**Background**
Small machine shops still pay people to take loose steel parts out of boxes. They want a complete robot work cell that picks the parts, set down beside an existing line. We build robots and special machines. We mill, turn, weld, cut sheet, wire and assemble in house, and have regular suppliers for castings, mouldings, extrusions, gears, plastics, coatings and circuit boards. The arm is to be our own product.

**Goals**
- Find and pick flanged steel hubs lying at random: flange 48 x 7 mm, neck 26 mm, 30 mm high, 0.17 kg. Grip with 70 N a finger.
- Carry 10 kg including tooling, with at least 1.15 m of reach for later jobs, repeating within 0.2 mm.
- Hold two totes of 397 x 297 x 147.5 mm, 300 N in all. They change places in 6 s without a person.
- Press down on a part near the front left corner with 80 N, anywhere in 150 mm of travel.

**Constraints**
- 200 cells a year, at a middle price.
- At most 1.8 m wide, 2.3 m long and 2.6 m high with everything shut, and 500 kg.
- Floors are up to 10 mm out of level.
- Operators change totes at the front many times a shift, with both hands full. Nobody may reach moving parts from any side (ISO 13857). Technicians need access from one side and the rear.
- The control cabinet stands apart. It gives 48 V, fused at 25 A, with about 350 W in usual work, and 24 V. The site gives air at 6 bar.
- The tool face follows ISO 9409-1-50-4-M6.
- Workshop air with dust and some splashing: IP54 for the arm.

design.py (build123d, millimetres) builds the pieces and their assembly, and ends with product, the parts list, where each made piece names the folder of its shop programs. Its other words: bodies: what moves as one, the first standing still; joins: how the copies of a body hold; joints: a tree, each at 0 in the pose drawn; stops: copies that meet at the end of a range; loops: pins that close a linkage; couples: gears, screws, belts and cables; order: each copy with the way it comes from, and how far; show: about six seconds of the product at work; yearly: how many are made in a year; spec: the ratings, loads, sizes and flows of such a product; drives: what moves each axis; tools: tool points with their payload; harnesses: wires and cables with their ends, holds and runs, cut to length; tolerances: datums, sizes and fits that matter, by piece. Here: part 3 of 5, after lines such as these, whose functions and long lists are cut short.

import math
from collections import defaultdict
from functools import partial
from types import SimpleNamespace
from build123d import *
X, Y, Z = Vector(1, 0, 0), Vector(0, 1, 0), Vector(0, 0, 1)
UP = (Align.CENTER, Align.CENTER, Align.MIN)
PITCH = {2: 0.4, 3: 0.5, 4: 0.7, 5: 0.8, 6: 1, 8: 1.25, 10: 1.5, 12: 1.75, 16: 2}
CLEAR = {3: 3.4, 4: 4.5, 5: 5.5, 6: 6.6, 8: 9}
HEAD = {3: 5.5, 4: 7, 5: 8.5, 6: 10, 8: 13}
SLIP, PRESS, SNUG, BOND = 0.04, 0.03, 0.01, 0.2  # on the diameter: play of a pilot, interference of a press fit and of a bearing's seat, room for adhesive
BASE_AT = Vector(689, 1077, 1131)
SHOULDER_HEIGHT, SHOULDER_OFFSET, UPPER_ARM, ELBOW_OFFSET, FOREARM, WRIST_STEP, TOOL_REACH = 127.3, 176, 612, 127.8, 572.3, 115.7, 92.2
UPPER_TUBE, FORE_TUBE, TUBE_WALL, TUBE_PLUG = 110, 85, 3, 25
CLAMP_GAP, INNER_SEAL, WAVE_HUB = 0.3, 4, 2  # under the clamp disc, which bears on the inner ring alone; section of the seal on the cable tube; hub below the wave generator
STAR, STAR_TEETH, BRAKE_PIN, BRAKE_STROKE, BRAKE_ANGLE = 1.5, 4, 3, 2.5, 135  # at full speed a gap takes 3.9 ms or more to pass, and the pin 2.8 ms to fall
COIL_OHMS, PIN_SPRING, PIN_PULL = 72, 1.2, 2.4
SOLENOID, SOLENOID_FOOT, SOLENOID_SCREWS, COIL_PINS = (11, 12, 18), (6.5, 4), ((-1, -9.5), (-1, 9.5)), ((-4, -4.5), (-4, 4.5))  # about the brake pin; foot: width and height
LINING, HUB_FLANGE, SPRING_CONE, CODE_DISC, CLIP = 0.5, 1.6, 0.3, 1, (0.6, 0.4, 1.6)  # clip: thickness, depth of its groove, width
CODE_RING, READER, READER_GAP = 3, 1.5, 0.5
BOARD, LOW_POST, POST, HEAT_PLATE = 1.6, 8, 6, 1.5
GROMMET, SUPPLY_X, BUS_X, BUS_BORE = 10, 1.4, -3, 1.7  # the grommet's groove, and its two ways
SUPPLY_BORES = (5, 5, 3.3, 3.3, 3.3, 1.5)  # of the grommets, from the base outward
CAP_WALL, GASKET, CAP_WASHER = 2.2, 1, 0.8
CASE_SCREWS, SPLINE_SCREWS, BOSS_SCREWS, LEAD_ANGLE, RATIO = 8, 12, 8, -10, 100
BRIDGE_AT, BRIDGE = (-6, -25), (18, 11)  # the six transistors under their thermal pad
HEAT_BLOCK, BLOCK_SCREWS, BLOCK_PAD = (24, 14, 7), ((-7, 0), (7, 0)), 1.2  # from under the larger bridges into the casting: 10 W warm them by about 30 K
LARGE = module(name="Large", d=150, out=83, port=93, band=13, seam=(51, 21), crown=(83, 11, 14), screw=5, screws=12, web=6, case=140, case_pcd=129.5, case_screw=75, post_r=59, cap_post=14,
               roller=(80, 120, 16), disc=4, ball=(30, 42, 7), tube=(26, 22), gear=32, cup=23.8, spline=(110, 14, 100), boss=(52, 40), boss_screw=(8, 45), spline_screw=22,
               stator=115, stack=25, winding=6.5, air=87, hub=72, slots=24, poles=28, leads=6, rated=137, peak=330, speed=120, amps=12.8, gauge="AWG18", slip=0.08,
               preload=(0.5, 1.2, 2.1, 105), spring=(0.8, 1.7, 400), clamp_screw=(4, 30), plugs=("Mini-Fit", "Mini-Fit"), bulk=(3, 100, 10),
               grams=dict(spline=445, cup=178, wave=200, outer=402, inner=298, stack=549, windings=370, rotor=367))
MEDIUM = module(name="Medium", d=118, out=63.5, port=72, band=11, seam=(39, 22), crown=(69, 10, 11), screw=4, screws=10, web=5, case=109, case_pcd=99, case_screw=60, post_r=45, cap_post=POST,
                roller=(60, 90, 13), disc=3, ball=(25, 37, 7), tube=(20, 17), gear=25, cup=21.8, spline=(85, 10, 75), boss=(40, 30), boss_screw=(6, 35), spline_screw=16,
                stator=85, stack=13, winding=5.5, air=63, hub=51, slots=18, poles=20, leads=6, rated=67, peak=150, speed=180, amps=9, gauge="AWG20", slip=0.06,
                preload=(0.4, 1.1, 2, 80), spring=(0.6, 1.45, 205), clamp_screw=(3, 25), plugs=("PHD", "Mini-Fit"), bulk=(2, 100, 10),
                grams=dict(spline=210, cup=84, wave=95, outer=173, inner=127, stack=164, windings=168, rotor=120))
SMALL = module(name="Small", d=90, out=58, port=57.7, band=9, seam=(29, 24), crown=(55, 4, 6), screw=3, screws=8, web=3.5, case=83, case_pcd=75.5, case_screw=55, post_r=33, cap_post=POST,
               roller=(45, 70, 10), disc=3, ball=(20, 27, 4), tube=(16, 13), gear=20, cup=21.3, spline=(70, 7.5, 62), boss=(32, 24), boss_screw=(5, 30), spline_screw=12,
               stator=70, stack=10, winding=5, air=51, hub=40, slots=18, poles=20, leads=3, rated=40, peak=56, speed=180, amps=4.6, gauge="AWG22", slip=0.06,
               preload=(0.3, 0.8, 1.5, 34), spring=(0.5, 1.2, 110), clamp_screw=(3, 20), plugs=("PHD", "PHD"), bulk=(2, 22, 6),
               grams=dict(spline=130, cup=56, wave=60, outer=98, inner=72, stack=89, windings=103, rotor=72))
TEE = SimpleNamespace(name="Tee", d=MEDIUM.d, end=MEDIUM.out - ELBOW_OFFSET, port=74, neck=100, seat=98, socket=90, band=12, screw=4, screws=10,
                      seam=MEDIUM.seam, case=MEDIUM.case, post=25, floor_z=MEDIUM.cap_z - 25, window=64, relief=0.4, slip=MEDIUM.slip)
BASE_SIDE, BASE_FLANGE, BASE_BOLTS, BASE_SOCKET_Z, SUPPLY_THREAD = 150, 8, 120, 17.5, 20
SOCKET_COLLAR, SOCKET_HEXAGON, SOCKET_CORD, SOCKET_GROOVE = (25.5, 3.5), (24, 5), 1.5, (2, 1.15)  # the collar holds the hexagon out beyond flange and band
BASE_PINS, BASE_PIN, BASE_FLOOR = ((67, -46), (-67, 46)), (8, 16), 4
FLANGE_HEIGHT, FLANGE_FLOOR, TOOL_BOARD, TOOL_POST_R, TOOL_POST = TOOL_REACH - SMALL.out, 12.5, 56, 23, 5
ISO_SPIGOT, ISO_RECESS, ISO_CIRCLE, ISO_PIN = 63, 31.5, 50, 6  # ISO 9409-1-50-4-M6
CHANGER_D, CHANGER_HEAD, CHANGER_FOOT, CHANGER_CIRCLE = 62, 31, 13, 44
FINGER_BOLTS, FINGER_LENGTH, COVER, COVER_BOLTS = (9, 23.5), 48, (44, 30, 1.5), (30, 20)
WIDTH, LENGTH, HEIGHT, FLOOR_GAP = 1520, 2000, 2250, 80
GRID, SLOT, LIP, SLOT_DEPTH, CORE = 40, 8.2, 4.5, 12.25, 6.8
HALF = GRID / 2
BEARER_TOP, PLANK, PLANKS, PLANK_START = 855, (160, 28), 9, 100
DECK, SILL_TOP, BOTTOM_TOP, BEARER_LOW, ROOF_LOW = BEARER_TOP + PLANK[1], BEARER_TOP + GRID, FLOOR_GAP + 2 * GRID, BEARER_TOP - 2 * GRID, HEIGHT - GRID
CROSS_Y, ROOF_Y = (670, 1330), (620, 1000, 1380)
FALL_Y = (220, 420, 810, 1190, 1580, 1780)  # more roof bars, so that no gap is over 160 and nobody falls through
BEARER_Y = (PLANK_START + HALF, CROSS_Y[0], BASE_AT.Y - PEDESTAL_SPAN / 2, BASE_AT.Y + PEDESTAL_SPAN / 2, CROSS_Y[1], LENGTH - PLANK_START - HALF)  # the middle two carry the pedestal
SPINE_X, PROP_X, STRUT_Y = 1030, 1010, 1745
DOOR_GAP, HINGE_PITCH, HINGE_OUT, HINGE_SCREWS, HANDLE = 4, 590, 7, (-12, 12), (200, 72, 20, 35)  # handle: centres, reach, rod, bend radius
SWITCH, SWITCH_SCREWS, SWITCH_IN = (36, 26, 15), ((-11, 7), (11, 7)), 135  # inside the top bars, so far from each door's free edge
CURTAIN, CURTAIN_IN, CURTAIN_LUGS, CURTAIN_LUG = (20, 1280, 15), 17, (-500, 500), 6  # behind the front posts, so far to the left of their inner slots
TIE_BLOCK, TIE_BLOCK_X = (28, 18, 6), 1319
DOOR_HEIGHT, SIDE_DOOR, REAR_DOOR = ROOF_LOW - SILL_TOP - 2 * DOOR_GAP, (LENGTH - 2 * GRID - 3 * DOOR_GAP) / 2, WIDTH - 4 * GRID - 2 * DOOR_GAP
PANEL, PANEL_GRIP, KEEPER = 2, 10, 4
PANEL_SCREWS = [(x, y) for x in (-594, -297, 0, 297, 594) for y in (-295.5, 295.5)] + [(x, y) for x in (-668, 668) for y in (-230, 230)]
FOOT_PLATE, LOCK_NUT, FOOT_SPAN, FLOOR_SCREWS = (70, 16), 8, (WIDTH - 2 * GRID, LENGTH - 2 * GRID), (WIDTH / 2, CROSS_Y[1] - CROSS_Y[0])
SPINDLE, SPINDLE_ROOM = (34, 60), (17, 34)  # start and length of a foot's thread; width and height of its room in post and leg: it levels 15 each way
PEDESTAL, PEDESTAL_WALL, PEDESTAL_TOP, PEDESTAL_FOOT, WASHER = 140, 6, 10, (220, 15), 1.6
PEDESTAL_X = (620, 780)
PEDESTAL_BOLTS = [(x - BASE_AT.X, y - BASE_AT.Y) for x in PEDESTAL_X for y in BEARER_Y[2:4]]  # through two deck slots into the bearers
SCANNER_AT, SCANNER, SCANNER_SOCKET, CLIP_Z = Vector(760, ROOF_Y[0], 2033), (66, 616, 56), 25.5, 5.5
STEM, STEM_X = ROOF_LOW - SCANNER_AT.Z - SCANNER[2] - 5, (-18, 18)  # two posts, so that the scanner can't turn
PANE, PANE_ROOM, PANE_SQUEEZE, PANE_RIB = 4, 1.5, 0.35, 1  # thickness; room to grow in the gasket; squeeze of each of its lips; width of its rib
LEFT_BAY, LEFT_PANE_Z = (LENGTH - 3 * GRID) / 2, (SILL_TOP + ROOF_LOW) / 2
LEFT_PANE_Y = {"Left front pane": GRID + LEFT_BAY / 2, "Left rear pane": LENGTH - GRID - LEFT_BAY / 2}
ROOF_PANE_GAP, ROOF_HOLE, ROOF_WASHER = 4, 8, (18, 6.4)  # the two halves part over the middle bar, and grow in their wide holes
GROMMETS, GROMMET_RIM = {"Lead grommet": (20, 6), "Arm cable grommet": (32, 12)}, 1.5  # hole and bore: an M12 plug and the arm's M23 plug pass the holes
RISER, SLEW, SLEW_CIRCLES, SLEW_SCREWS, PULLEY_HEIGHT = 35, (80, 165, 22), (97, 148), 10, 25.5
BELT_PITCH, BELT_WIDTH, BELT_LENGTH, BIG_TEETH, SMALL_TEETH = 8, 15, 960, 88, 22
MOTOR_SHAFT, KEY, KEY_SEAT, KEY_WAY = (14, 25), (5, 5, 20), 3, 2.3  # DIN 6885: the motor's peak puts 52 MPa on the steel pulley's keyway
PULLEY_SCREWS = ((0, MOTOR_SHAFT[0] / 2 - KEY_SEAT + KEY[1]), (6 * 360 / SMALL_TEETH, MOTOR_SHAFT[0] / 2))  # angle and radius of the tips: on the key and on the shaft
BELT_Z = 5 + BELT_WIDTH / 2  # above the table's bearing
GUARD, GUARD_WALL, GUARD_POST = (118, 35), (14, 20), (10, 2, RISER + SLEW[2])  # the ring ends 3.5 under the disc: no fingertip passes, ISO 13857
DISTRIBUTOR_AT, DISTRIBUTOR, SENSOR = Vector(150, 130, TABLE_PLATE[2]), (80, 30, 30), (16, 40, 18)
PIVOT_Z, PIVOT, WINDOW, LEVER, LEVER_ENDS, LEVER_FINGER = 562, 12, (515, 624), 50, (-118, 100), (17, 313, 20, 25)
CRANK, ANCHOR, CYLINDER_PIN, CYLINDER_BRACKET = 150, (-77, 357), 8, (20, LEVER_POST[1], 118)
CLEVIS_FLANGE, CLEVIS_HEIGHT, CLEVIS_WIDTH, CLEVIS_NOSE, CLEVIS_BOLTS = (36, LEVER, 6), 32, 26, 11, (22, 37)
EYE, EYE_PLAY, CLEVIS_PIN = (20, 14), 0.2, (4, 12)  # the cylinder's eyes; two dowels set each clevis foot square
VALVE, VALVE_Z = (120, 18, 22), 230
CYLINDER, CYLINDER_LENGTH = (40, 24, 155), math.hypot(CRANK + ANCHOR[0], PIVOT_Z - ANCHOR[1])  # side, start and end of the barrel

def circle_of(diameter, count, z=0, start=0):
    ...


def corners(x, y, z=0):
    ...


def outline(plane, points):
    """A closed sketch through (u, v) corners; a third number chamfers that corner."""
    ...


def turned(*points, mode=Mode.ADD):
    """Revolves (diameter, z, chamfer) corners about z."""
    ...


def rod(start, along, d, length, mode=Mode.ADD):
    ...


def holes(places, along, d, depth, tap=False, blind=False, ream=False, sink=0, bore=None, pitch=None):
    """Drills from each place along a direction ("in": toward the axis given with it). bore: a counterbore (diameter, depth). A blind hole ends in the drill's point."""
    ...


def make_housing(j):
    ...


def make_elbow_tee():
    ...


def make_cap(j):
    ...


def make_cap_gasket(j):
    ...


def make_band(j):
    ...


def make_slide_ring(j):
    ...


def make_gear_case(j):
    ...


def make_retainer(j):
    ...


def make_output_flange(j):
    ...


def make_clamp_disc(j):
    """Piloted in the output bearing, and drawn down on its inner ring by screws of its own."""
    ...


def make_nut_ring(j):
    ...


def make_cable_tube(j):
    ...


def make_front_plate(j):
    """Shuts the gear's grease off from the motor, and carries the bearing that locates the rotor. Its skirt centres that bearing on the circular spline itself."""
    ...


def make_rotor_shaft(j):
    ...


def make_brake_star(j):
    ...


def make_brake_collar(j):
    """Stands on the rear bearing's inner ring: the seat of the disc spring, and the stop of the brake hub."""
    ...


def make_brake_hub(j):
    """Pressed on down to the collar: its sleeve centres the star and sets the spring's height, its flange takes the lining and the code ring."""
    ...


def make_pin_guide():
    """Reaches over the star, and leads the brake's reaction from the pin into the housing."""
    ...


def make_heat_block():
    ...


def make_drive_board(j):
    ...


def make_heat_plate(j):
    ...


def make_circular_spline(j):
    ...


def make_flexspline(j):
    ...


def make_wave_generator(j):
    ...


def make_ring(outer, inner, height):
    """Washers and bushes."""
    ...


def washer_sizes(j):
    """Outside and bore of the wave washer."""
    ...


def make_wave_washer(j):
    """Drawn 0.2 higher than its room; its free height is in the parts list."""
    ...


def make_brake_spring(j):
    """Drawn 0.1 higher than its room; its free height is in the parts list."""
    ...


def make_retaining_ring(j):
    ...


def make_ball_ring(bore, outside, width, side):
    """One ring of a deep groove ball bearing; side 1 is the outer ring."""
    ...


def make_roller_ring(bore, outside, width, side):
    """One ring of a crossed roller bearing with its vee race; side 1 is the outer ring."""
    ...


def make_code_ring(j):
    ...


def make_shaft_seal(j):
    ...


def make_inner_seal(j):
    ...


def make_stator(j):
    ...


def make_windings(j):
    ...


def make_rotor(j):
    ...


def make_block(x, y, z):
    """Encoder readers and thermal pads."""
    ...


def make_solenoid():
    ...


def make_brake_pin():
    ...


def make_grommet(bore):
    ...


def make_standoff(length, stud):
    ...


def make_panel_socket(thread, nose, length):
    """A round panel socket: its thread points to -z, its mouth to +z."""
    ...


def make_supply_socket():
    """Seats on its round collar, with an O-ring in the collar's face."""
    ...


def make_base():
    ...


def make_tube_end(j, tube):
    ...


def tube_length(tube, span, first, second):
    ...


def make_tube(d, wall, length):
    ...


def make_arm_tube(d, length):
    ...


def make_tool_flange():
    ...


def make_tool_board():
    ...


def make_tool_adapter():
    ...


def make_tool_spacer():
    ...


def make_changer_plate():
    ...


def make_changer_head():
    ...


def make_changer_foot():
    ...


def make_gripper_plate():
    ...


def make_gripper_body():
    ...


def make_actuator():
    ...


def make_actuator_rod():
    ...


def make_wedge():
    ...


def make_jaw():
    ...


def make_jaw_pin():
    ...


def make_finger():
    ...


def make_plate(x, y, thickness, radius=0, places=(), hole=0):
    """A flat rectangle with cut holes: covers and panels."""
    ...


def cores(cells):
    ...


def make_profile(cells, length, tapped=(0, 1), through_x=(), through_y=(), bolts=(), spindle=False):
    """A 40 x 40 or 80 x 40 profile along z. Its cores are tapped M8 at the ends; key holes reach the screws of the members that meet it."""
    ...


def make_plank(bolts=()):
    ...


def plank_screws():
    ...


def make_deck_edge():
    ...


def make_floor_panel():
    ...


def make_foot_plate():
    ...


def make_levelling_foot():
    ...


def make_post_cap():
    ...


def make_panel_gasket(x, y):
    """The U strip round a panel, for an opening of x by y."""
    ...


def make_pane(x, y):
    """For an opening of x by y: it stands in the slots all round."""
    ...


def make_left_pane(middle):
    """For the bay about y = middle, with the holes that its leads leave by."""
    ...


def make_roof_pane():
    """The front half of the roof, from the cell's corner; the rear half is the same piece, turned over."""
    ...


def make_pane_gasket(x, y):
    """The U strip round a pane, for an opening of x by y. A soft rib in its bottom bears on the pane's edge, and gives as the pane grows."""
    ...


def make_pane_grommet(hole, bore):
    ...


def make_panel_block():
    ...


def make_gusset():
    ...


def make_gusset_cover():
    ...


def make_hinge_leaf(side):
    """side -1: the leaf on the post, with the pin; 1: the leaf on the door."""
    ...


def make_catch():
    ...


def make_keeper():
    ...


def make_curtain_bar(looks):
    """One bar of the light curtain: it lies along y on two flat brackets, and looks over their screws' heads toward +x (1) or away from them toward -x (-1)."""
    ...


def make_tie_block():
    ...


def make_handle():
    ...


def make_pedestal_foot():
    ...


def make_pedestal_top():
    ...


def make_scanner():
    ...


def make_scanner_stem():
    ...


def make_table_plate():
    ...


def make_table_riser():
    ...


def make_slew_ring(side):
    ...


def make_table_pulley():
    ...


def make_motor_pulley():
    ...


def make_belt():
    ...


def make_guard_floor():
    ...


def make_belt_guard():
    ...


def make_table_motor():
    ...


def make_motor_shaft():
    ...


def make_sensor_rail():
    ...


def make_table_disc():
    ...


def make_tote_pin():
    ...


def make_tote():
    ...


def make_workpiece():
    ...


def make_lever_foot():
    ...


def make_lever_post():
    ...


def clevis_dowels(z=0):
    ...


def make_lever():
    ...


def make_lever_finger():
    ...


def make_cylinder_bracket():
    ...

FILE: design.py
def make_clevis_foot():
    long, wide, thick = CLEVIS_FLANGE
    root = Vector(long / 2, thick - CLEVIS_HEIGHT)
    nose = (root.normalized() * CLEVIS_NOSE).rotate(Axis.Z, math.degrees(math.acos(CLEVIS_NOSE / root.length))) + Y * CLEVIS_HEIGHT
    with BuildPart() as foot:
        Box(*CLEVIS_FLANGE, align=UP)
        with BuildSketch(Plane.XZ):
            with BuildLine():
                sides = Polyline((-nose.X, nose.Y), (-long / 2, thick), (long / 2, thick), nose)
                ThreePointArc(sides @ 1, (0, CLEVIS_HEIGHT + CLEVIS_NOSE), sides @ 0)
            make_face()
        extrude(amount=CLEVIS_WIDTH / 2, both=True)
        with Locations((0, 0, thick)):
            Box(long, EYE[1] + EYE_PLAY, 2 * CLEVIS_HEIGHT, align=UP, mode=Mode.SUBTRACT)
        holes([(0, -CLEVIS_WIDTH / 2, CLEVIS_HEIGHT)], Y, CYLINDER_PIN - 0.02, CLEVIS_WIDTH, ream=True)
        holes(corners(*CLEVIS_BOLTS, thick), -Z, CLEAR[5], thick)
        holes(clevis_dowels(thick), -Z, CLEVIS_PIN[0] + SLIP, thick, ream=True)
    return foot.part


def eye(z):
    """One of the cylinder's eyes, round the pin at height z."""
    d, wide = EYE
    rod((0, -wide / 2, z), Y, d, wide)
    rod((0, -wide / 2, z), Y, CYLINDER_PIN + 0.06, wide, Mode.SUBTRACT)


def make_cylinder_barrel():
    side, start, end = CYLINDER
    with BuildPart() as barrel:
        with BuildSketch(Plane.XY.offset(start)):
            RectangleRounded(side, side, 4)
            with GridLocations(side, 14, 2, 2):  # sensor slots
                Rectangle(8, 5, mode=Mode.SUBTRACT)
        extrude(amount=end - start)
        with BuildSketch(*[Plane.XY.offset(z) for z in (start + 18, end - 18)]):  # seams of the end covers
            Rectangle(side + 2, side + 2)
            RectangleRounded(side - 1, side - 1, 3.5, mode=Mode.SUBTRACT)
        extrude(amount=0.3, both=True, mode=Mode.SUBTRACT)
        for at in corners(side - 12, side - 12, end):  # sockets of the cover screws
            rod(at, -Z, 6, 3, Mode.SUBTRACT)
        Box(*EYE, start, align=UP)
        eye(0)
        turned((0, start + 12), (25, start + 12), (25, start + 107), (10.1, start + 107), (10.1, end), (0, end), mode=Mode.SUBTRACT)
        for z in (start + 10, end - 10):
            rod((0, -side / 2, z), Y, 6, 3, Mode.SUBTRACT)
            rod((0, side / 2, z), Y, 9, 10)  # push-in throttles; they meter the air in as well as out, so that the first stroke after venting is slow too
    return barrel.part


def make_cylinder_rod():
    piston = CYLINDER[1] + 12 + 22
    with BuildPart() as piston_rod:
        turned((0, piston), (24.9, piston), (24.9, piston + 15), (10, piston + 15), (10, CYLINDER_LENGTH - 22), (0, CYLINDER_LENGTH - 22))
        with BuildSketch(Plane.XY.offset(CYLINDER_LENGTH - 38)):  # lock nut and shank of the eye
            RegularPolygon(7, 6, major_radius=False)
        extrude(amount=4)
        rod((0, 0, CYLINDER_LENGTH - 34), Z, 13.5, 28)
        eye(CYLINDER_LENGTH)
    return piston_rod.part


# ---------------------------------------------------------------- standard parts
def make_screw(standard, d, length):
    key = {3: 2.5, 4: 3, 5: 4, 6: 5, 8: 6}[d] * (1 if standard == "ISO4762" else 0.8)
    dome = {3: 5.7, 4: 7.6, 5: 9.5, 6: 10.5, 8: 14}[d]
    head = {"ISO4762": [(d, 0), (HEAD[d], 0), (HEAD[d], d), (0, d)], "ISO7380": [(d, 0), (dome, 0), (dome * 0.92, 0.22 * d), (dome * 0.45, 0.55 * d), (0, 0.55 * d)],
            "ISO10642": [(d, -0.62 * d), (2.24 * d, 0), (0, 0)]}[standard]
    with BuildPart() as screw:
        turned((0, -length), (d, -length, 0.1 * d), *head)
        with BuildSketch(Plane.XY.offset(head[-1][1])):
            RegularPolygon(key / 2, 6, major_radius=False)
        extrude(amount=-0.35 * d, mode=Mode.SUBTRACT)
    return screw.part


def make_set_screw(d, length):
    with BuildPart() as screw:
        turned((0, -length), (d, -length, 0.12 * d), (d, 0), (0, 0))
        with BuildSketch():
            RegularPolygon(0.24 * d, 6, major_radius=False)
        extrude(amount=-0.39 * length, mode=Mode.SUBTRACT)
    return screw.part


def make_lock_nut():
    with BuildPart() as nut:
        with BuildSketch():
            RegularPolygon(12, 6, major_radius=False)
            Circle(8, mode=Mode.SUBTRACT)
        extrude(amount=LOCK_NUT)
    return nut.part


def make_o_ring(bore, cord):
    with BuildPart() as seal:
        Torus((bore + cord) / 2, cord / 2)
    return seal.part


def make_key():
    wide, high, length = KEY
    with BuildPart() as key:  # lies along z, and stands on x = 0
        with BuildSketch(Plane.YZ):
            SlotOverall(length, wide, 90)
        extrude(amount=high)
    return key.part


def make_dowel(d, length):
    with BuildPart() as dowel:
        turned((0, 0), (d, 0, 0.4), (d, length, 0.4), (0, length))
    return dowel.part


def make_hammer_nut(d):
    with BuildPart() as nut:  # two corners are round, so that it turns one way
        for across, high in ((19, -5), (7.8, 2.2)):
            with BuildSketch() as plan:
                Rectangle(7.8, across)
                fillet([v for v in plan.vertices() if v.X * v.Y > 0], 3.6)
            extrude(amount=high)
        extrude(outline(Plane.YZ, [(-9.5, 3), (-9.5, -5, 2.5), (9.5, -5, 2.5), (9.5, 3)]), 5, both=True, mode=Mode.INTERSECT)
        Cylinder(d / 2, 20, mode=Mode.SUBTRACT)
    return nut.part


def make_slide_nut():
    with BuildPart() as nut:
        half = [(3.9, 1.2), (3.9, 0), (9.5, 0), (9.5, -3.2), (6, -6.7)]
        extrude(outline(Plane.YZ, half + [(-u, v) for u, v in half[::-1]]), 11, both=True)
        Hole(4)
    return nut.part


# ---------------------------------------------------------------- parts list
PIECES, SHAPES, PLACES = {}, {}, defaultdict(list)
BODIES, JOINS, JOINTS, COUPLES, DRIVES, ORDER = defaultdict(list, frame=[]), [], [], [], [], []
BAR, PROFILE, SHEET = "aluminium 6061-T6", "aluminium 6063-T6", "aluminium 5052-H32"
SILVER, WHITE, GREY, BLUE, NATURAL, PALE = "aluminium", "#f2f2f2 paint", "#77797b paint", "#74b0d4 plastic", "#f2f2f2 anodised", "#c4c8ce anodised"


def made(name, material, finish, shape, *sizes, **more):
    PIECES[name], SHAPES[name] = {"folder": name.lower().replace(" ", "_"), "material": material, "finish": finish, **more}, partial(shape, *sizes)


def bought(name, what, material, finish, grams, shape, *sizes, **more):
    PIECES[name], SHAPES[name] = {"bought": what, "material": material, "finish": finish, "grams": grams, **more}, partial(shape, *sizes)


def thread(d, start, along, length, male=False, pitch=None):
    return {"male": male, "d": d, "pitch": pitch or PITCH[d], "from": Vector(start), "to": Vector(start) + along * length}

for j in (LARGE, MEDIUM, SMALL):
    n, g = j.name, j.grams
    made(f"{n} housing", "aluminium A356", GREY, make_housing, j)
    made(f"{n} cap", "ABS", BLUE, make_cap, j)
    made(f"{n} cap gasket", "foam", "#5f93b3 rubber", make_cap_gasket, j)
    made(f"{n} band", "rubber EPDM", "black rubber", make_band, j)
    made(f"{n} slide ring", "PTFE", "#6e7072 plastic", make_slide_ring, j)
    made(f"{n} gear case", BAR, SILVER, make_gear_case, j)
    made(f"{n} retainer", BAR, SILVER, make_retainer, j)
    made(f"{n} output flange", "aluminium 7075-T6", SILVER, make_output_flange, j)
    made(f"{n} clamp disc", "steel C45", "blackened steel", make_clamp_disc, j)
    made(f"{n} nut ring", "steel C45", "blackened steel", make_nut_ring, j)
    made(f"{n} cable tube", BAR, SILVER, make_cable_tube, j)
    made(f"{n} front plate", BAR, SILVER, make_front_plate, j)
    made(f"{n} rotor shaft", "steel C45", "blackened steel", make_rotor_shaft, j)
    made(f"{n} brake star", "stainless steel 304", "stainless steel", make_brake_star, j)
    made(f"{n} brake collar", "steel C45", "blackened steel", make_brake_collar, j)
    made(f"{n} brake hub", "steel C45", "blackened steel", make_brake_hub, j)
    made(f"{n} drive board", "FR4", "green", make_drive_board, j)
    made(f"{n} heat plate", SHEET, SILVER, make_heat_plate, j)
    reducer = f"strain wave reducer, cup component set {j.gear}, {RATIO} to 1, {j.rated} N m, ordered with a hollow wave generator with a ground bore and a seal seat, and the boss drilled for M{j.boss_screw[0]} and a pin"
    bought(f"{n} circular spline", reducer, "cast iron", "grey steel", g["spline"], make_circular_spline, j)
    bought(f"{n} flexspline", reducer, "alloy steel", "bright steel", g["cup"], make_flexspline, j)
    bought(f"{n} wave generator", reducer, "bearing steel", "bright steel", g["wave"], make_wave_generator, j)
    motor = f"frameless torque motor {j.stator} x {j.stack}, bore {j.hub}, 48 V, wound for {j.speed * RATIO // 6} rpm"
    bought(f"{n} stator", motor, "laminated silicon steel", "steel", g["stack"], make_stator, j)
    bought(f"{n} windings", motor, "copper, potted", "copper", g["windings"], make_windings, j)
    bought(f"{n} rotor", motor, "steel ring with neodymium magnets", "nickel", g["rotor"], make_rotor, j)
    roller, ball = "crossed roller bearing {} x {} x {}, split outer ring".format(*j.roller), "thin section ball bearing {} x {} x {}, sealed".format(*j.ball)
    bought(f"{n} output bearing outer ring", roller, "bearing steel", "ground steel", g["outer"], make_roller_ring, *j.roller, 1)
    bought(f"{n} output bearing inner ring", roller, "bearing steel", "ground steel", g["inner"], make_roller_ring, *j.roller, -1)
    race = (j.ball[0] + j.ball[1]) / 2
    bought(f"{n} rotor bearing outer ring", ball, "bearing steel", "ground steel", round(race * j.ball[2] ** 2 / 155), make_ball_ring, *j.ball, 1)
    bought(f"{n} rotor bearing inner ring", ball, "bearing steel", "ground steel", round(race * j.ball[2] ** 2 / 130), make_ball_ring, *j.ball, -1)
    bought(f"{n} shaft seal", f"rotary shaft seal {j.land} x {j.roller[1] - 7} x {j.screw + 0.5}", "rubber NBR", "black rubber", j.land // 8, make_shaft_seal, j)
    bought(f"{n} inner seal", f"rotary shaft seal {j.tube[0]} x {j.tube[0] + 2 * INNER_SEAL} x {INNER_SEAL}", "rubber NBR", "black rubber", j.tube[0] / 10, make_inner_seal, j)
    bought(f"{n} wave washer", "bearing preload wave washer {} x {} x {}, four waves, {} high fitted, {} free, {} N".format(*washer_sizes(j), *j.preload), "spring steel", "blackened steel",
           round(race * j.preload[0] * j.ball[2] / 110, 1), make_wave_washer, j, flexible=True)
    bought(f"{n} motor code ring", f"absolute magnetic code disc, bore {j.sleeve:g}, for bonding", "steel with a ferrite track", "black", j.ball[0] // 7, make_ring, j.ball[0] + 13, j.sleeve + SLIP, CODE_DISC)
    bought(f"{n} output code ring", f"absolute magnetic code ring, bore {j.tube[0]}, tapped M2", "steel with a ferrite track", "black", 10, make_code_ring, j,
           threads=[thread(2, (0, j.tube[0] / 2, CODE_RING / 2), Y, (j.ball[0] + 13 - j.tube[0]) / 2)])
    bought(f"{n} friction ring", f"dry friction lining for a slip clutch, {j.brake} x {j.sleeve + 0.6:g} x {LINING}, friction 0.35", "phenolic laminate", "#5a4632 plastic", 0.6, make_ring, j.brake, j.sleeve + 0.6, LINING)
    bought(f"{n} brake spring", "disc spring {} x {:g} x {}, {} high free, {} N as fitted".format(j.brake, j.sleeve + 0.2, *j.spring), "spring steel", "blackened steel",
           round(j.brake * j.spring[0] / 8, 1), make_brake_spring, j, flexible=True)
    bought(f"{n} retaining ring", f"light external retaining ring for a {j.ball[0]} mm shaft, {CLIP[0]} thick", "spring steel", "blackened steel", j.ball[0] / 40, make_retaining_ring, j, flexible=True)
made("Pin guide", "steel C45", "blackened steel", make_pin_guide)
made("Heat block", BAR, SILVER, make_heat_block)
bought("Block pad", f"insulating thermal gap pad {HEAT_BLOCK[0]} x {HEAT_BLOCK[1]} x {BLOCK_PAD}", "silicone", "#d9a0b0 rubber", 1, make_block, *HEAT_BLOCK[:2], BLOCK_PAD)
bought("Encoder reader", "magnetic encoder read head, 3.3 V, SPI, 18 bit", "epoxy", "black plastic", 0.2, make_block, 5, 5, READER)
bought("Thermal pad", "thermal gap pad 18 x 11 x 5.5", "silicone", "#d9a0b0 rubber", 3, make_block, *BRIDGE, POST - 0.5)
solenoid = f"brake solenoid 12 V 2 W, {COIL_OHMS} ohm, 48 V at 6 % duty, stroke {BRAKE_STROKE}, applied by a {PIN_SPRING} N spring, with solder pins and a foot tapped M3"
bought("Brake solenoid", solenoid, "steel and copper", "zinc steel", 14, make_solenoid, threads=[thread(3, (x, y, 0), Z, SOLENOID_FOOT[1]) for x, y in SOLENOID_SCREWS])
bought("Brake pin", solenoid, "hardened steel", "steel", 1.9, make_brake_pin)
bought("Sealing washer", "polyamide sealing washer 3.1 x 6 x 0.8", "PA6", "white plastic", 0.019, make_ring, 6, 3.1, CAP_WASHER)
for bore in dict.fromkeys(SUPPLY_BORES):
    bought(f"Grommet {bore}", f"slit rubber grommet for a {GROMMET} mm hole, with ways of {bore} and {BUS_BORE}", "rubber", "black rubber", 0.5, make_grommet, bore)
for length, stud in ((TOOL_POST, 4), (POST, 5), (LOW_POST, 5), (LARGE.cap_post, 5), (TEE.post, 5)):
    bought(f"Standoff {length}", f"male-female hexagon standoff M3 x {length} + {stud}", "steel", "nickel", length / 5, make_standoff, length, stud,
           threads=[thread(3, (0, 0, 0), -Z, stud, True), thread(3, (0, 0, length), -Z, 4.5)])
bought("Supply socket", "hybrid panel socket M23 with leads: two 30 A contacts, two for the screened pair, and earth on its shell", "brass", "nickel", 60, make_supply_socket,
       threads=[thread(SUPPLY_THREAD, (0, 0, 0), -Z, 7, True, 1.5)])
bought("Socket seal", f"ORING {SUPPLY_THREAD}x{SOCKET_CORD}", "rubber NBR", "black rubber", 0.15, make_o_ring, SUPPLY_THREAD, SOCKET_CORD)
bought("Tool socket", "panel socket M8, 8 pins, 30 V 1.5 A", "brass", "nickel", 6, make_panel_socket, 8, 7.5, 8, threads=[thread(8, (0, 0, 0), -Z, 7, True, 1)])
made("Base", BAR, SILVER, make_base)
made("Elbow tee", "aluminium A356", GREY, make_elbow_tee)
made("Tee band", "rubber EPDM", "black rubber", make_band, TEE)
for j, tube in ((LARGE, UPPER_TUBE), (MEDIUM, UPPER_TUBE), (TEE, FORE_TUBE), (SMALL, FORE_TUBE)):
    made(f"{j.name} tube end", BAR, SILVER, make_tube_end, j, tube)
made("Upper arm tube", PROFILE, "#c6c6c6 anodised", make_arm_tube, UPPER_TUBE, tube_length(UPPER_TUBE, UPPER_ARM, LARGE, MEDIUM))
made("Forearm tube", PROFILE, "#c6c6c6 anodised", make_arm_tube, FORE_TUBE, tube_length(FORE_TUBE, FOREARM, TEE, SMALL))
made("Tool flange", BAR, SILVER, make_tool_flange)
made("Tool board", "FR4", "green", make_tool_board)

made("Tool adapter", BAR, "#e2b90f anodised", make_tool_adapter)
made("Tool spacer", BAR, "#c98f16 anodised", make_tool_spacer)
made("Changer plate", BAR, "#55565a anodised", make_changer_plate)
changer = "manual tool changer 62, 10 kg, with blank feed-through block"
bought("Changer head", changer, "aluminium", "#8a8a8e paint", 230, make_changer_head, threads=[thread(5, at, -Z, 9) for at in circle_of(ISO_CIRCLE + 2, 4, CHANGER_HEAD, 45)])
bought("Changer foot", changer, "aluminium", "#8a8a8e paint", 80, make_changer_foot, threads=[thread(5, at, Z, 11) for at in circle_of(CHANGER_CIRCLE, 4, 0, 45)])
made("Gripper plate", BAR, "#4a4a4c anodised", make_gripper_plate)
made("Gripper body", "aluminium 7075-T6", "#aeb09e anodised", make_gripper_body)
made("Wedge", "steel C45", "blackened steel", make_wedge)
made("Jaw", "steel C45", "blackened steel", make_jaw)
made("Finger", BAR, NATURAL, make_finger)
made("Gripper cover", "stainless steel 304", "stainless steel", make_plate, *COVER, 3, corners(*COVER_BOLTS), CLEAR[3])
actuator = "linear servo actuator 24 V 12 W with driver and brake, stroke 12, 200 N, non-rotating rod tapped M4"
bought("Gripper actuator", actuator, "steel and copper", "black", 170, make_actuator)
bought("Actuator rod", actuator, "stainless steel", "steel", 10, make_actuator_rod, threads=[thread(4, (0, 0, 0), Z, 8)])
bought("Dowel 5x28", "hardened dowel pin 5 m6 x 28 with an M3 pulling thread, ISO 8735", "hardened steel", "steel", 4, make_jaw_pin)

END_RAIL, SIDE_RAIL, SIDE_BAR, CROSS_RAIL, LOWER_BAY, UPPER_BAY = WIDTH - 4 * GRID, LENGTH - 4 * GRID, LENGTH - 2 * GRID, WIDTH - 2 * GRID, BEARER_LOW - BOTTOM_TOP, ROOF_LOW - SILL_TOP
RAIL_CORES = [z - FLOOR_GAP for z in (FLOOR_GAP + HALF, BOTTOM_TOP - HALF, BEARER_LOW + HALF, BEARER_TOP - HALF, SILL_TOP - HALF, HEIGHT - HALF)]
LEG_BOLTS = ((-HALF, 170), (HALF, 600))
made("Corner post", PROFILE, NATURAL, make_profile, 2, HEIGHT - FLOOR_GAP - 4, (0,), RAIL_CORES, RAIL_CORES, (), True)
made("Leg", PROFILE, NATURAL, make_profile, 2, BEARER_TOP - FLOOR_GAP, (0, 1), (), RAIL_CORES[:4], LEG_BOLTS, True)
made("End rail", PROFILE, NATURAL, make_profile, 2, END_RAIL)
made("Rear floor rail", PROFILE, NATURAL, make_profile, 2, END_RAIL, (0, 1), (), [SPINE_X - 2 * GRID])
made("Side rail", PROFILE, NATURAL, make_profile, 2, SIDE_RAIL, (0, 1), (), [y - 2 * GRID for y in BEARER_Y])
made("Cross rail", PROFILE, NATURAL, make_profile, 2, CROSS_RAIL, (0, 1), [PROP_X + x - GRID for x in cores(2)], [SPINE_X - GRID])
made("Deck support", PROFILE, NATURAL, make_profile, 2, LOWER_BAY, (0,))
made("End bar", PROFILE, NATURAL, make_profile, 1, END_RAIL)
made("Side bar", PROFILE, NATURAL, make_profile, 1, SIDE_BAR, (0, 1), [SIDE_BAR / 2], [y - GRID for y in sorted(ROOF_Y + FALL_Y)])
made("Roof bar", PROFILE, NATURAL, make_profile, 1, CROSS_RAIL)
made("Scanner bar", PROFILE, NATURAL, make_profile, 1, CROSS_RAIL, (0, 1), (), (), [(0, SCANNER_AT.X + x - GRID) for x in STEM_X])
made("Mullion", PROFILE, NATURAL, make_profile, 1, UPPER_BAY)
made("Floor spine", PROFILE, NATURAL, make_profile, 1, LENGTH - GRID - CROSS_Y[1] - HALF)
made("Deck spine", PROFILE, NATURAL, make_profile, 1, BEARER_Y[5] - BEARER_Y[4] - GRID)
made("Strut", PROFILE, NATURAL, make_profile, 1, LOWER_BAY, ())
made("Door stile", PROFILE, NATURAL, make_profile, 1, DOOR_HEIGHT, (), (HALF, DOOR_HEIGHT - HALF))
made("Meeting stile", PROFILE, NATURAL, make_profile, 1, DOOR_HEIGHT, (), (HALF, DOOR_HEIGHT - HALF), (), [(0, (DOOR_HEIGHT + side * HANDLE[0]) / 2) for side in (-1, 1)])
made("Side door rail", PROFILE, NATURAL, make_profile, 1, SIDE_DOOR - 2 * GRID)
made("Rear door rail", PROFILE, NATURAL, make_profile, 1, REAR_DOOR - 2 * GRID)
made("Deck plank", PROFILE, NATURAL, make_plank)
made("Pedestal plank", PROFILE, NATURAL, make_plank, BEARER_Y[2:4])
made("Deck edge", PROFILE, NATURAL, make_deck_edge)
for name, span in (("Left panel", SIDE_RAIL), ("Rear panel", END_RAIL)):
    made(name, SHEET, WHITE, make_plate, span + 2 * PANEL_GRIP, LOWER_BAY + 2 * PANEL_GRIP, PANEL, 2)
    bought(f"{name} gasket", f"edge gasket strip for slot 8 and {PANEL} mm sheet, {(span + LOWER_BAY) / 500:.1f} m", "rubber EPDM", "#e6edf5 rubber", round((span + LOWER_BAY) / 10), make_panel_gasket, span, LOWER_BAY)
for name, middle in LEFT_PANE_Y.items():
    made(name, "PC", "clear", make_left_pane, middle)
made("Roof pane", "PC", "clear", make_roof_pane)
OPENINGS = {"Left bay": (LEFT_BAY, UPPER_BAY), "Side door": (SIDE_DOOR - 2 * GRID, DOOR_HEIGHT - 2 * GRID), "Rear door": (REAR_DOOR - 2 * GRID, DOOR_HEIGHT - 2 * GRID)}
for kind in ("Side door", "Rear door"):
    made(f"{kind} pane", "PC", "clear", make_pane, *OPENINGS[kind])
for kind, opening in OPENINGS.items():
    bought(f"{kind} gasket", f"edge gasket strip for slot 8 and {PANE} mm polycarbonate, {sum(opening) / 500:.1f} m", "rubber EPDM", "#e6edf5 rubber", round(sum(opening) / 6.4), make_pane_gasket, *opening)
for (name, (hole, bore)), grams in zip(GROMMETS.items(), (2.8, 6.5)):
    bought(name, f"slit rubber grommet for a {hole} mm hole, {hole} x {bore}, {PANE} mm panel", "rubber EPDM", "#e6edf5 rubber", grams, make_pane_grommet, hole, bore)
bought("Roof washer", f"large washer ISO7093 M6, {ROOF_WASHER[0]} x {WASHER}, zinc steel", "mild steel", "zinc steel", 2.8, make_ring, *ROOF_WASHER, WASHER)
FOOT_PLACES = [Vector(WIDTH / 2, LENGTH / 2, 0) + at for at in corners(*FOOT_SPAN)]
made("Floor panel", SHEET, WHITE, make_floor_panel)
made("Front panel", SHEET, WHITE, make_plate, END_RAIL - 3, LOWER_BAY - 3, PANEL, 2, PANEL_SCREWS, CLEAR[5])
made("Foot plate", "mild steel S235", "zinc steel", make_foot_plate)
made("Door handle", "stainless steel 304", WHITE, make_handle)
PEDESTAL_TUBE = BASE_AT.Z - PEDESTAL_TOP - DECK - PEDESTAL_FOOT[1]
made("Pedestal foot", "mild steel S235", "#cfd0f2 paint", make_pedestal_foot)
made("Pedestal tube", "mild steel S235", "#cfd0f2 paint", make_tube, PEDESTAL, PEDESTAL_WALL, PEDESTAL_TUBE)
made("Pedestal top", "mild steel S235", "#cfd0f2 paint", make_pedestal_top)
bought("Levelling foot", f"levelling foot M16 x {SPINDLE[1]}, base 80, 800 kg", "steel", WHITE, 355, make_levelling_foot, threads=[thread(16, (0, 0, SPINDLE[0]), Z, SPINDLE[1], True)])
PIECES["Washer"], SHAPES["Washer"] = {"bought": "ISO7089 M8", "finish": "zinc steel"}, partial(make_ring, 16, 8.4, WASHER)
PIECES["Lock nut"], SHAPES["Lock nut"] = {"bought": "ISO4035 M16", "finish": "zinc steel"}, make_lock_nut
for d in (5, 6):
    bought(f"Hammer nut M{d}", f"quarter-turn hammer nut M{d} for slot 8", "mild steel", "zinc steel", 4.6, make_hammer_nut, d, threads=[thread(d, (0, 0, 2.2), -Z, 7.2)])
bought("Slide nut M8", "heavy slide-in nut M8 for slot 8", "mild steel", "zinc steel", 19, make_slide_nut, threads=[thread(8, (0, 0, 1.2), -Z, 7.9)])
bought("Post cap", "end cap for profile 80 x 40", "PA6", "white plastic", 12, make_post_cap)
bought("Panel block", "panel fixing clip for slot 8, M5", "PA6", "grey plastic", 12, make_panel_block, threads=[thread(5, (0, PANEL - HALF, 12), Y, 14)])
bought("Gusset", "die-cast angle bracket 40 x 40 for slot 8", "aluminium", WHITE, 55, make_gusset)
bought("Gusset cover", "cover for angle bracket 40 x 40", "PA6", "#d0d0d0 plastic", 4, make_gusset_cover)
bought("Post hinge leaf", "hinge for profile 40, 76 x 48", "zinc", WHITE, 70, make_hinge_leaf, -1)
bought("Door hinge leaf", "hinge for profile 40, 76 x 48", "zinc", WHITE, 65, make_hinge_leaf, 1)
bought("Magnetic catch", "magnetic door catch and stop for profile 40, 40 N", "PA6", "#c8c8c8 plastic", 30, make_catch)
bought("Keeper", "steel keeper for a magnetic catch, 22 x 4", "mild steel", "zinc steel", 10, make_keeper)
bought("Door switch", "coded non-contact safety switch 24 V, two outputs, 10 mm range, with lead", "PBT", "#d8d8d8 plastic", 25, make_plate, *SWITCH, 2, SWITCH_SCREWS, CLEAR[5])
bought("Door tag", "coded tag for a non-contact door guard, {} x {} x {}".format(*SWITCH), "PBT", "#d8d8d8 plastic", 18, make_plate, *SWITCH, 2, SWITCH_SCREWS, CLEAR[5])
for role, looks in (("receiver", 1), ("sender", -1)):
    bought(f"Curtain {role}", f"safety light curtain {role}, type 4, 14 mm resolution, {CURTAIN[1]} long, 24 V 3 W", "aluminium", NATURAL, 520, make_curtain_bar, looks)
bought("Tie block", "screw-on cable tie block for slot 8, for the site's cables", "PA6", "white plastic", 3, make_tie_block)
bought("Scanner", "3D scanner, structured light, 550 mm baseline, PoE 48 V 30 W", "carbon fibre", "#3e3e3e paint", 1100, make_scanner, threads=[thread(8, (x, 0, SCANNER[2] + 5), -Z, 14) for x in STEM_X])
bought("Scanner stem", f"male-female mounting post 16 x {STEM:.0f}, M8", "stainless steel", "stainless steel", 180, make_scanner_stem, threads=[thread(8, (0, 0, 0), -Z, 11, True), thread(8, (0, 0, STEM), -Z, 14)])

made("Table plate", BAR, NATURAL, make_table_plate)
made("Table riser", BAR, NATURAL, make_table_riser)
made("Table pulley", BAR, SILVER, make_table_pulley)
made("Table disc", BAR, NATURAL, make_table_disc)
made("Belt guard", BAR, NATURAL, make_belt_guard)
made("Guard floor", SHEET, NATURAL, make_guard_floor)
made("Guard post", PROFILE, SILVER, make_tube, *GUARD_POST)
made("Sensor rail", BAR, NATURAL, make_sensor_rail)
slew, gear_motor = "bolted crossed roller bearing 80 x 165 x 22, static 50.9 kN", f"self-locking worm gear motor with driver and speed input, 24 V 40 W, 30 rpm, 6 N m, 11 N m peak, keyed shaft {MOTOR_SHAFT[0]} mm"
bought("Table bearing outer ring", slew, "bearing steel", "ground steel", 1479, make_slew_ring, 1)
bought("Table bearing inner ring", slew, "bearing steel", "ground steel", 1121, make_slew_ring, -1, threads=[thread(5, at, Z, SLEW[2]) for at in circle_of(SLEW_CIRCLES[0], SLEW_SCREWS)])
bought("Table motor", gear_motor, "aluminium and steel", WHITE, 1200, make_table_motor)
bought("Table motor shaft", gear_motor, "steel", "steel", 70, make_motor_shaft)
bought("Pulley key", "parallel key DIN6885 A {} x {} x {}".format(*KEY), "steel C45", "steel", 3.7, make_key)
bought("Motor pulley", f"timing pulley HTD 8M, {SMALL_TEETH} teeth, flanged, bore {MOTOR_SHAFT[0]} with keyway, tapped twice M4", "steel", "blackened steel", 285, make_motor_pulley,
       threads=[thread(4, Vector(radius, 0, BELT_Z).rotate(Axis.Z, angle), X.rotate(Axis.Z, angle), 14) for angle, radius in PULLEY_SCREWS])
bought("Table belt", f"timing belt HTD {BELT_LENGTH}-{BELT_PITCH}M-{BELT_WIDTH}", "rubber", "black rubber", 78, make_belt)
bought("Table sensor", "inductive sensor 24 V, for steel only, range 8 mm, block {} x {} x {}".format(*SENSOR), "PBT", "#d8d8d8 plastic", 20, make_plate, *SENSOR, 2, ((0, -14), (0, 14)), CLEAR[3])
bought("Distributor", "sensor and actuator distributor 24 V, three M8 sockets and a trunk socket", "PBT", "grey plastic", 80, make_plate, *DISTRIBUTOR, 3, ((-33, 0), (33, 0)), CLEAR[4])
bought("Tote pin", "cone-headed locating pin 12 x 13, shank 8 m6 x 9", "stainless steel", "stainless steel", 10, make_tote_pin)
bought("Tote", "small load carrier KLT 4147, 397 x 297 x 147.5", "PP", "#8f96f0 plastic", 1080, make_tote, prop=True)
bought("Workpiece", "flanged steel hub, the part that is picked", "steel", "#9a9a9a paint", 170, make_workpiece, prop=True)

for name, shape in (("Lever foot", make_lever_foot), ("Lever post", make_lever_post), ("Lever", make_lever), ("Lever finger", make_lever_finger), ("Cylinder bracket", make_cylinder_bracket),
                    ("Clevis foot", make_clevis_foot)):
    made(name, BAR, PALE, shape)
cylinder = "compact air cylinder 25 x 80 with bushed eyes and two-way throttles, 295 N at 6 bar"
bought("Cylinder barrel", cylinder, "aluminium", PALE, 380, make_cylinder_barrel)
bought("Cylinder rod", cylinder, "stainless steel", "steel", 150, make_cylinder_rod)
bought("Lever bush", "sintered bronze bush 12 x 16 x 20", "sintered bronze", "bronze", 12, make_ring, PIVOT + 4.04, PIVOT + 0.05, 20)
bought("Lever valve", "5/3 solenoid valve, spring-centred with both outlets vented, two coils 24 V 1 W, with push-in ports and an M8 socket", "aluminium", PALE, 140, make_plate, *VALVE, 2, ((-35, 0), (35, 0)), CLEAR[4])


# ---------------------------------------------------------------- fitting: each call places copies, gives them a body and adds a step of assembly
def frame(origin=(0, 0, 0), z=Z, x=None):
    return Plane(origin, x_dir=x or (X if abs(Vector(z).X) < 1e-6 else Z.cross(z)), z_dir=z).location


def point(at, *local):
    return Plane(at).from_local_coords(Vector(*local))


def way(at, local):
    return point(at, local) - at.position


def place(name, at, body):
    PLACES[name].append(at)
    BODIES[body].append(f"{name}-{len(PLACES[name])}")
    return BODIES[body][-1]


def fit(steps, name, at, body="frame", come=None, travel=200):
    """One copy, brought in from the side come; from its own +z if that is left out."""
    steps.append({"put": [place(name, at, body)], "from": come or way(at, Z), "travel": travel})
    return steps[-1]["put"][0]


def fit_all(steps, name, places, body="frame", travel=60):
    """Copies that come in side by side."""
    steps.append({"put": [place(name, at, body) for at in places], "from": way(places[0], Z), "travel": travel})
    return steps[-1]["put"]


def fit_unit(steps, parts, come, travel=200):
    """The pieces of one bought unit: (name, place, body)."""
    steps.append({"put": [place(*part) for part in parts], "from": come, "travel": travel})
    return steps[-1]["put"]


def fit_group(steps, name, group, come, travel=200):
    steps += [{"group": name, "steps": group}, {"put": [f"@{name}"], "from": come, "travel": travel}]


def screws(steps, standard, d, length, at, heads, out=Z, body="frame", well=0):
    """Screws whose heads bear at the points given in the frame at, and look toward out; well: how deep they lie."""
    name = f"{dict(ISO4762='Cap', ISO7380='Button', ISO10642='Countersunk')[standard]} screw M{d}x{length}"
    PIECES[name], SHAPES[name] = {"bought": f"{standard} M{d}x{length}", "finish": "zinc steel"}, partial(make_screw, standard, d, length)
    return fit_all(steps, name, [at * frame(head, out) for head in heads], body, length + 30 + well)


def set_screw(steps, d, length, tip, body):
    name = f"Set screw M{d}x{length}"
    PIECES[name], SHAPES[name] = {"bought": f"ISO4026 M{d}x{length}"}, partial(make_set_screw, d, length)
    fit(steps, name, tip * Pos(0, 0, length), body, travel=length + 20)


def dowel(steps, d, length, at, body, *tight_in):
    name = f"Dowel {d}x{length}"
    PIECES[name], SHAPES[name] = {"bought": f"ISO2338 {d}x{length}"}, partial(make_dowel, d, length)
    pin = fit(steps, name, at, body, travel=length + 20)
    JOINS.extend([pin, other, "press"] for other in tight_in)


def hammer_nuts(steps, d, at, mouths, slot, out=Z, body="frame"):
    """Dropped in and turned a quarter, under the points where screws enter a slot."""
    for mouth in mouths:
        seat = at * frame(Vector(mouth) - out * LIP, out, slot)
        fit(steps, f"Hammer nut M{d}", seat, body, travel=40)
        steps[-1]["turn"] = {"at": seat.position, "axis": way(seat, Z), "angle": 90}


def slide_nuts(steps, at, mouths, slot, out, travel):
    """Heavy nuts, slid in from the end of the slot."""
    steps.append({"put": [place("Slide nut M8", at * frame(Vector(mouth) - out * LIP, out, slot), "frame") for mouth in mouths], "from": way(at, slot), "travel": travel})


def member(steps, name, start, along, come, travel, wide=Z, body="frame", ends=(0, 1), nuts=()):
    """A profile with button screws started in its ends, whose heads slide into the slots of the members that it meets. nuts: how far along its top slot."""
    cells, length = SHAPES[name].args[:2]
    group, at = [], frame(start, along, wide)
    profile = fit(group, name, at, body)
    for z in nuts:
        slide_nuts(group, at, [(cells * HALF, 0, z)], Z, X, length)
    for end in ends:
        screws(group, "ISO7380", 8, 20, at, [(x, 0, length + LIP if end else -LIP) for x in cores(cells)], Z if end else -Z, body)
    fit_group(steps, profile, group, come, travel)
    return profile

def wall(steps, name, centre, across):
    """A panel with its gasket strip, slid down the slots."""
    group, at = [], frame(centre, across.cross(Z), across)
    panel = fit(group, name, at * Pos(0, 0, -PANEL / 2))
    group.append({"put": [place(f"{name} gasket", at, "frame")], "in_place": "wound"})  # four lengths pushed onto the edges
    fit_group(steps, panel, group, Z, HEIGHT)


def glaze(steps, name, kind, centre, across, come, body="frame"):
    """A pane with its gasket strip, slid into the slots."""
    group, at = [], frame(centre, across.cross(Z), across)
    pane = fit(group, name, at * Pos(0, 0, -PANE / 2), body)
    group.append({"put": [place(f"{kind} gasket", at, body)], "in_place": "wound"})  # one length, notched at the corners and pushed on round the edge
    fit_group(steps, pane, group, come, UPPER_BAY + GRID)


def gusset(steps, corner, first, second):
    at = frame(corner, second, first)
    hammer_nuts(steps, 6, at, [(HALF, 0, 0)], X)
    hammer_nuts(steps, 6, at, [(0, 0, HALF)], Z, X)
    bracket = fit(steps, "Gusset", at, come=(first + second).normalized(), travel=60)
    screws(steps, "ISO7380", 6, 16, at, [(HALF, 0, 6)])
    screws(steps, "ISO7380", 6, 16, at, [(6, 0, HALF)], X)
    JOINS.append([fit(steps, "Gusset cover", at * frame((HALF + 3, 0, HALF + 3), X + Z, X - Z), travel=40), bracket, "press"])


def catch(steps, mouth, out, toward):
    at = frame(mouth, out, toward)
    hammer_nuts(steps, 5, at, [(0, 0, 0)], Y)
    copy = fit(steps, "Magnetic catch", at, travel=40)
    screws(steps, "ISO7380", 5, 16, at, [(0, 0, 6)])
    return copy


def screw_on(steps, name, at, spots, thick, slot=X, body="frame"):
    """A small unit on a profile's slot, by M5 button screws and hammer nuts."""
    hammer_nuts(steps, 5, at, spots, slot, body=body)
    fit(steps, name, at, body, travel=40)
    screws(steps, "ISO7380", 5, thick + 10, at, [(x, y, thick) for x, y in spots], body=body)


WORLD = Location()
SIDES, ENDS = (HALF, WIDTH - HALF), (HALF, LENGTH - HALF)


def build_stand():
    """Posts, floor frame, lower panels, deck frame and deck."""
    floor = []
    member(floor, "Cross rail", (GRID, CROSS_Y[1], BOTTOM_TOP - GRID), X, Z, 100)
    member(floor, "Deck support", (PROP_X, CROSS_Y[1], BOTTOM_TOP), Z, X, 600, X, ends=(0,))
    member(floor, "Floor spine", (SPINE_X, CROSS_Y[1] + HALF, BOTTOM_TOP - HALF), Y, X, 600)
    member(floor, "Rear floor rail", (2 * GRID, ENDS[1], BOTTOM_TOP - GRID), X, -X, 600)
    for x in SIDES:
        member(floor, "Side rail", (x, 2 * GRID, BOTTOM_TOP - GRID), Y, -Y, 700)
    member(floor, "Cross rail", (GRID, CROSS_Y[0], BOTTOM_TOP - GRID), X, -Y, 700)
    fit_group(ORDER, "floor frame", floor, Z)
    for foot in FOOT_PLACES:
        corner, inward = [], Y if foot.Y < LENGTH / 2 else -Y
        post = fit(corner, "Corner post", frame(foot - inward * HALF + Z * FLOOR_GAP, Z, Z.cross(inward)))
        leg = frame(foot + inward * HALF + Z * FLOOR_GAP, Z, inward.cross(Z))
        slide_nuts(corner, leg, [(x, -HALF, z) for x, z in LEG_BOLTS], -Z, Y, 700)
        fit(corner, "Leg", leg, come=inward)
        screws(corner, "ISO4762", 8, 30, leg, [(x, -1, z) for x, z in LEG_BOLTS], Y)
        fit_group(ORDER, post, corner, Z)
    member(ORDER, "End rail", (2 * GRID, ENDS[0], BOTTOM_TOP - GRID), X, Z, HEIGHT)
    under = frame((WIDTH / 2, LENGTH / 2, FLOOR_GAP), -Z)
    hammer_nuts(ORDER, 6, under, corners(*FLOOR_SCREWS), X)
    fit(ORDER, "Floor panel", under, travel=50)
    screws(ORDER, "ISO7380", 6, 12, under, corners(*FLOOR_SCREWS, PANEL))
    for foot in FOOT_PLACES:
        plate = frame(foot + Z * (FLOOR_GAP - PANEL - FOOT_PLATE[1]))
        fit(ORDER, "Foot plate", plate, come=-Z, travel=40)
        screws(ORDER, "ISO10642", 8, 30, plate, corners(GRID, GRID), -Z)
        group = []
        spindle = fit(group, "Levelling foot", frame(foot))
        fit(group, "Lock nut", plate * Pos(0, 0, -LOCK_NUT), travel=60)
        fit_group(ORDER, spindle, group, -Z, 40)
    fit(ORDER, "Strut", frame((SPINE_X, STRUT_Y, BOTTOM_TOP)))
    for side in (-1, 1):
        gusset(ORDER, (SPINE_X, STRUT_Y + side * HALF, BOTTOM_TOP), Y * side, Z)
    gusset(ORDER, (SPINE_X + HALF, LENGTH - GRID, BOTTOM_TOP - HALF), X, -Y)
    for mouth, out in (((WIDTH - GRID, 930), -X), ((WIDTH - GRID, 1070), -X), ((1110, LENGTH - GRID), -Y), ((1365, LENGTH - GRID), -Y)):
        catch(ORDER, (*mouth, BOTTOM_TOP - HALF), out, Z)
    screw_on(ORDER, "Tie block", frame((TIE_BLOCK_X, CROSS_Y[0] - HALF, FLOOR_GAP + HALF), -Y), [(0, 0)], TIE_BLOCK[2])
    middle = BOTTOM_TOP + LOWER_BAY / 2
    wall(ORDER, "Left panel", (HALF, LENGTH / 2, middle), Y)
    wall(ORDER, "Rear panel", (WIDTH / 2, ENDS[1], middle), X)
    deck = []
    member(deck, "Cross rail", (GRID, BEARER_Y[4], BEARER_TOP - GRID), X, Z, 100)
    member(deck, "Deck spine", (SPINE_X, BEARER_Y[4] + HALF, BEARER_LOW + HALF), Y, X, 600)
    member(deck, "Cross rail", (GRID, BEARER_Y[5], BEARER_TOP - GRID), X, -X, 600)
    for x in SIDES:
        member(deck, "Side rail", (x, 2 * GRID, BEARER_TOP - GRID), Y, -Y, 700)
    for y in BEARER_Y[3::-1]:
        member(deck, "Cross rail", (GRID, y, BEARER_TOP - GRID), X, -Y, 1200, nuts=[x - GRID for x in PEDESTAL_X if y in BEARER_Y[2:4]])
    fit_group(ORDER, "deck frame", deck, Z, HEIGHT)
    gusset(ORDER, (PROP_X - GRID, CROSS_Y[1], BEARER_LOW), -X, -Z)
    gusset(ORDER, (SPINE_X, STRUT_Y + HALF, BEARER_LOW), Y, -Z)
    for y in ENDS:
        member(ORDER, "End rail", (2 * GRID, y, BEARER_TOP - GRID), X, Z, HEIGHT)
    front = frame((WIDTH / 2, PANEL, middle), -Y)
    for x, z in PANEL_SCREWS:
        inward = X * -math.copysign(1, x) if abs(x) > 600 else Z * -math.copysign(1, z)
        seat = Vector(WIDTH / 2 + x, HALF, middle + z) - inward * 12
        host = ("Corner post-1" if x < 0 else "Corner post-3") if abs(x) > 600 else "End rail-1" if z < 0 else "End rail-2"
        JOINS.append([fit(ORDER, "Panel block", frame(seat, inward, Y.cross(inward)), travel=20), host, "snap"])
    fit(ORDER, "Front panel", front)
    screws(ORDER, "ISO7380", 5, 12, front, [(x, y, PANEL) for x, y in PANEL_SCREWS])
    planks = [GRID + (k + 0.5) * PLANK[0] for k in range(PLANKS)]
    mouths = [Vector(centre + x, y, BEARER_TOP) for centre in planks for x, y in plank_screws()]
    hammer_nuts(ORDER, 6, WORLD, mouths, X)
    for centre in planks:
        fit(ORDER, "Pedestal plank" if centre + HALF in PEDESTAL_X else "Deck plank", frame((centre, LENGTH - PLANK_START, DECK), -Y), come=Z)
    screws(ORDER, "ISO4762", 6, 14, WORLD, [at + Z * 4 for at in mouths])
    for y, along in ((PLANK_START / 2 + HALF, X), (LENGTH - PLANK_START / 2 - HALF, -X)):
        edge = frame((WIDTH / 2, y, DECK - PLANK[1] / 2), along, Z.cross(along))
        fit(ORDER, "Deck edge", edge, come=Z)
        screws(ORDER, "ISO7380", 8, 20, edge, [(-10, 3 - PLANK[1] / 2, side * (WIDTH / 2 - 3 * HALF)) for side in (-1, 1)], Y, well=PLANK[1])
    for y in ENDS:
        member(ORDER, "End bar", (2 * GRID, y, SILL_TOP - HALF), X, Z, HEIGHT)
    member(ORDER, "Side bar", (SIDES[1], GRID, SILL_TOP - HALF), Y, Z, HEIGHT)
    pedestal, at = [], frame((BASE_AT.X, BASE_AT.Y, DECK))
    foot = fit(pedestal, "Pedestal foot", at)
    tube = fit(pedestal, "Pedestal tube", at * Pos(0, 0, PEDESTAL_FOOT[1]))
    JOINS.extend([[tube, foot, "weld"], [fit(pedestal, "Pedestal top", frame(BASE_AT - Z * PEDESTAL_TOP)), tube, "weld"]])
    fit_group(ORDER, "pedestal", pedestal, Z)
    fit_all(ORDER, "Washer", [at * Pos(x, y, PEDESTAL_FOOT[1]) for x, y in PEDESTAL_BOLTS])
    screws(ORDER, "ISO4762", 8, 55, at, [(x, y, PEDESTAL_FOOT[1] + WASHER) for x, y in PEDESTAL_BOLTS])
    for x, y in BASE_PINS:
        dowel(ORDER, *BASE_PIN, frame(BASE_AT + Vector(x, y, -PEDESTAL_TOP)), "frame", "Pedestal top-1")
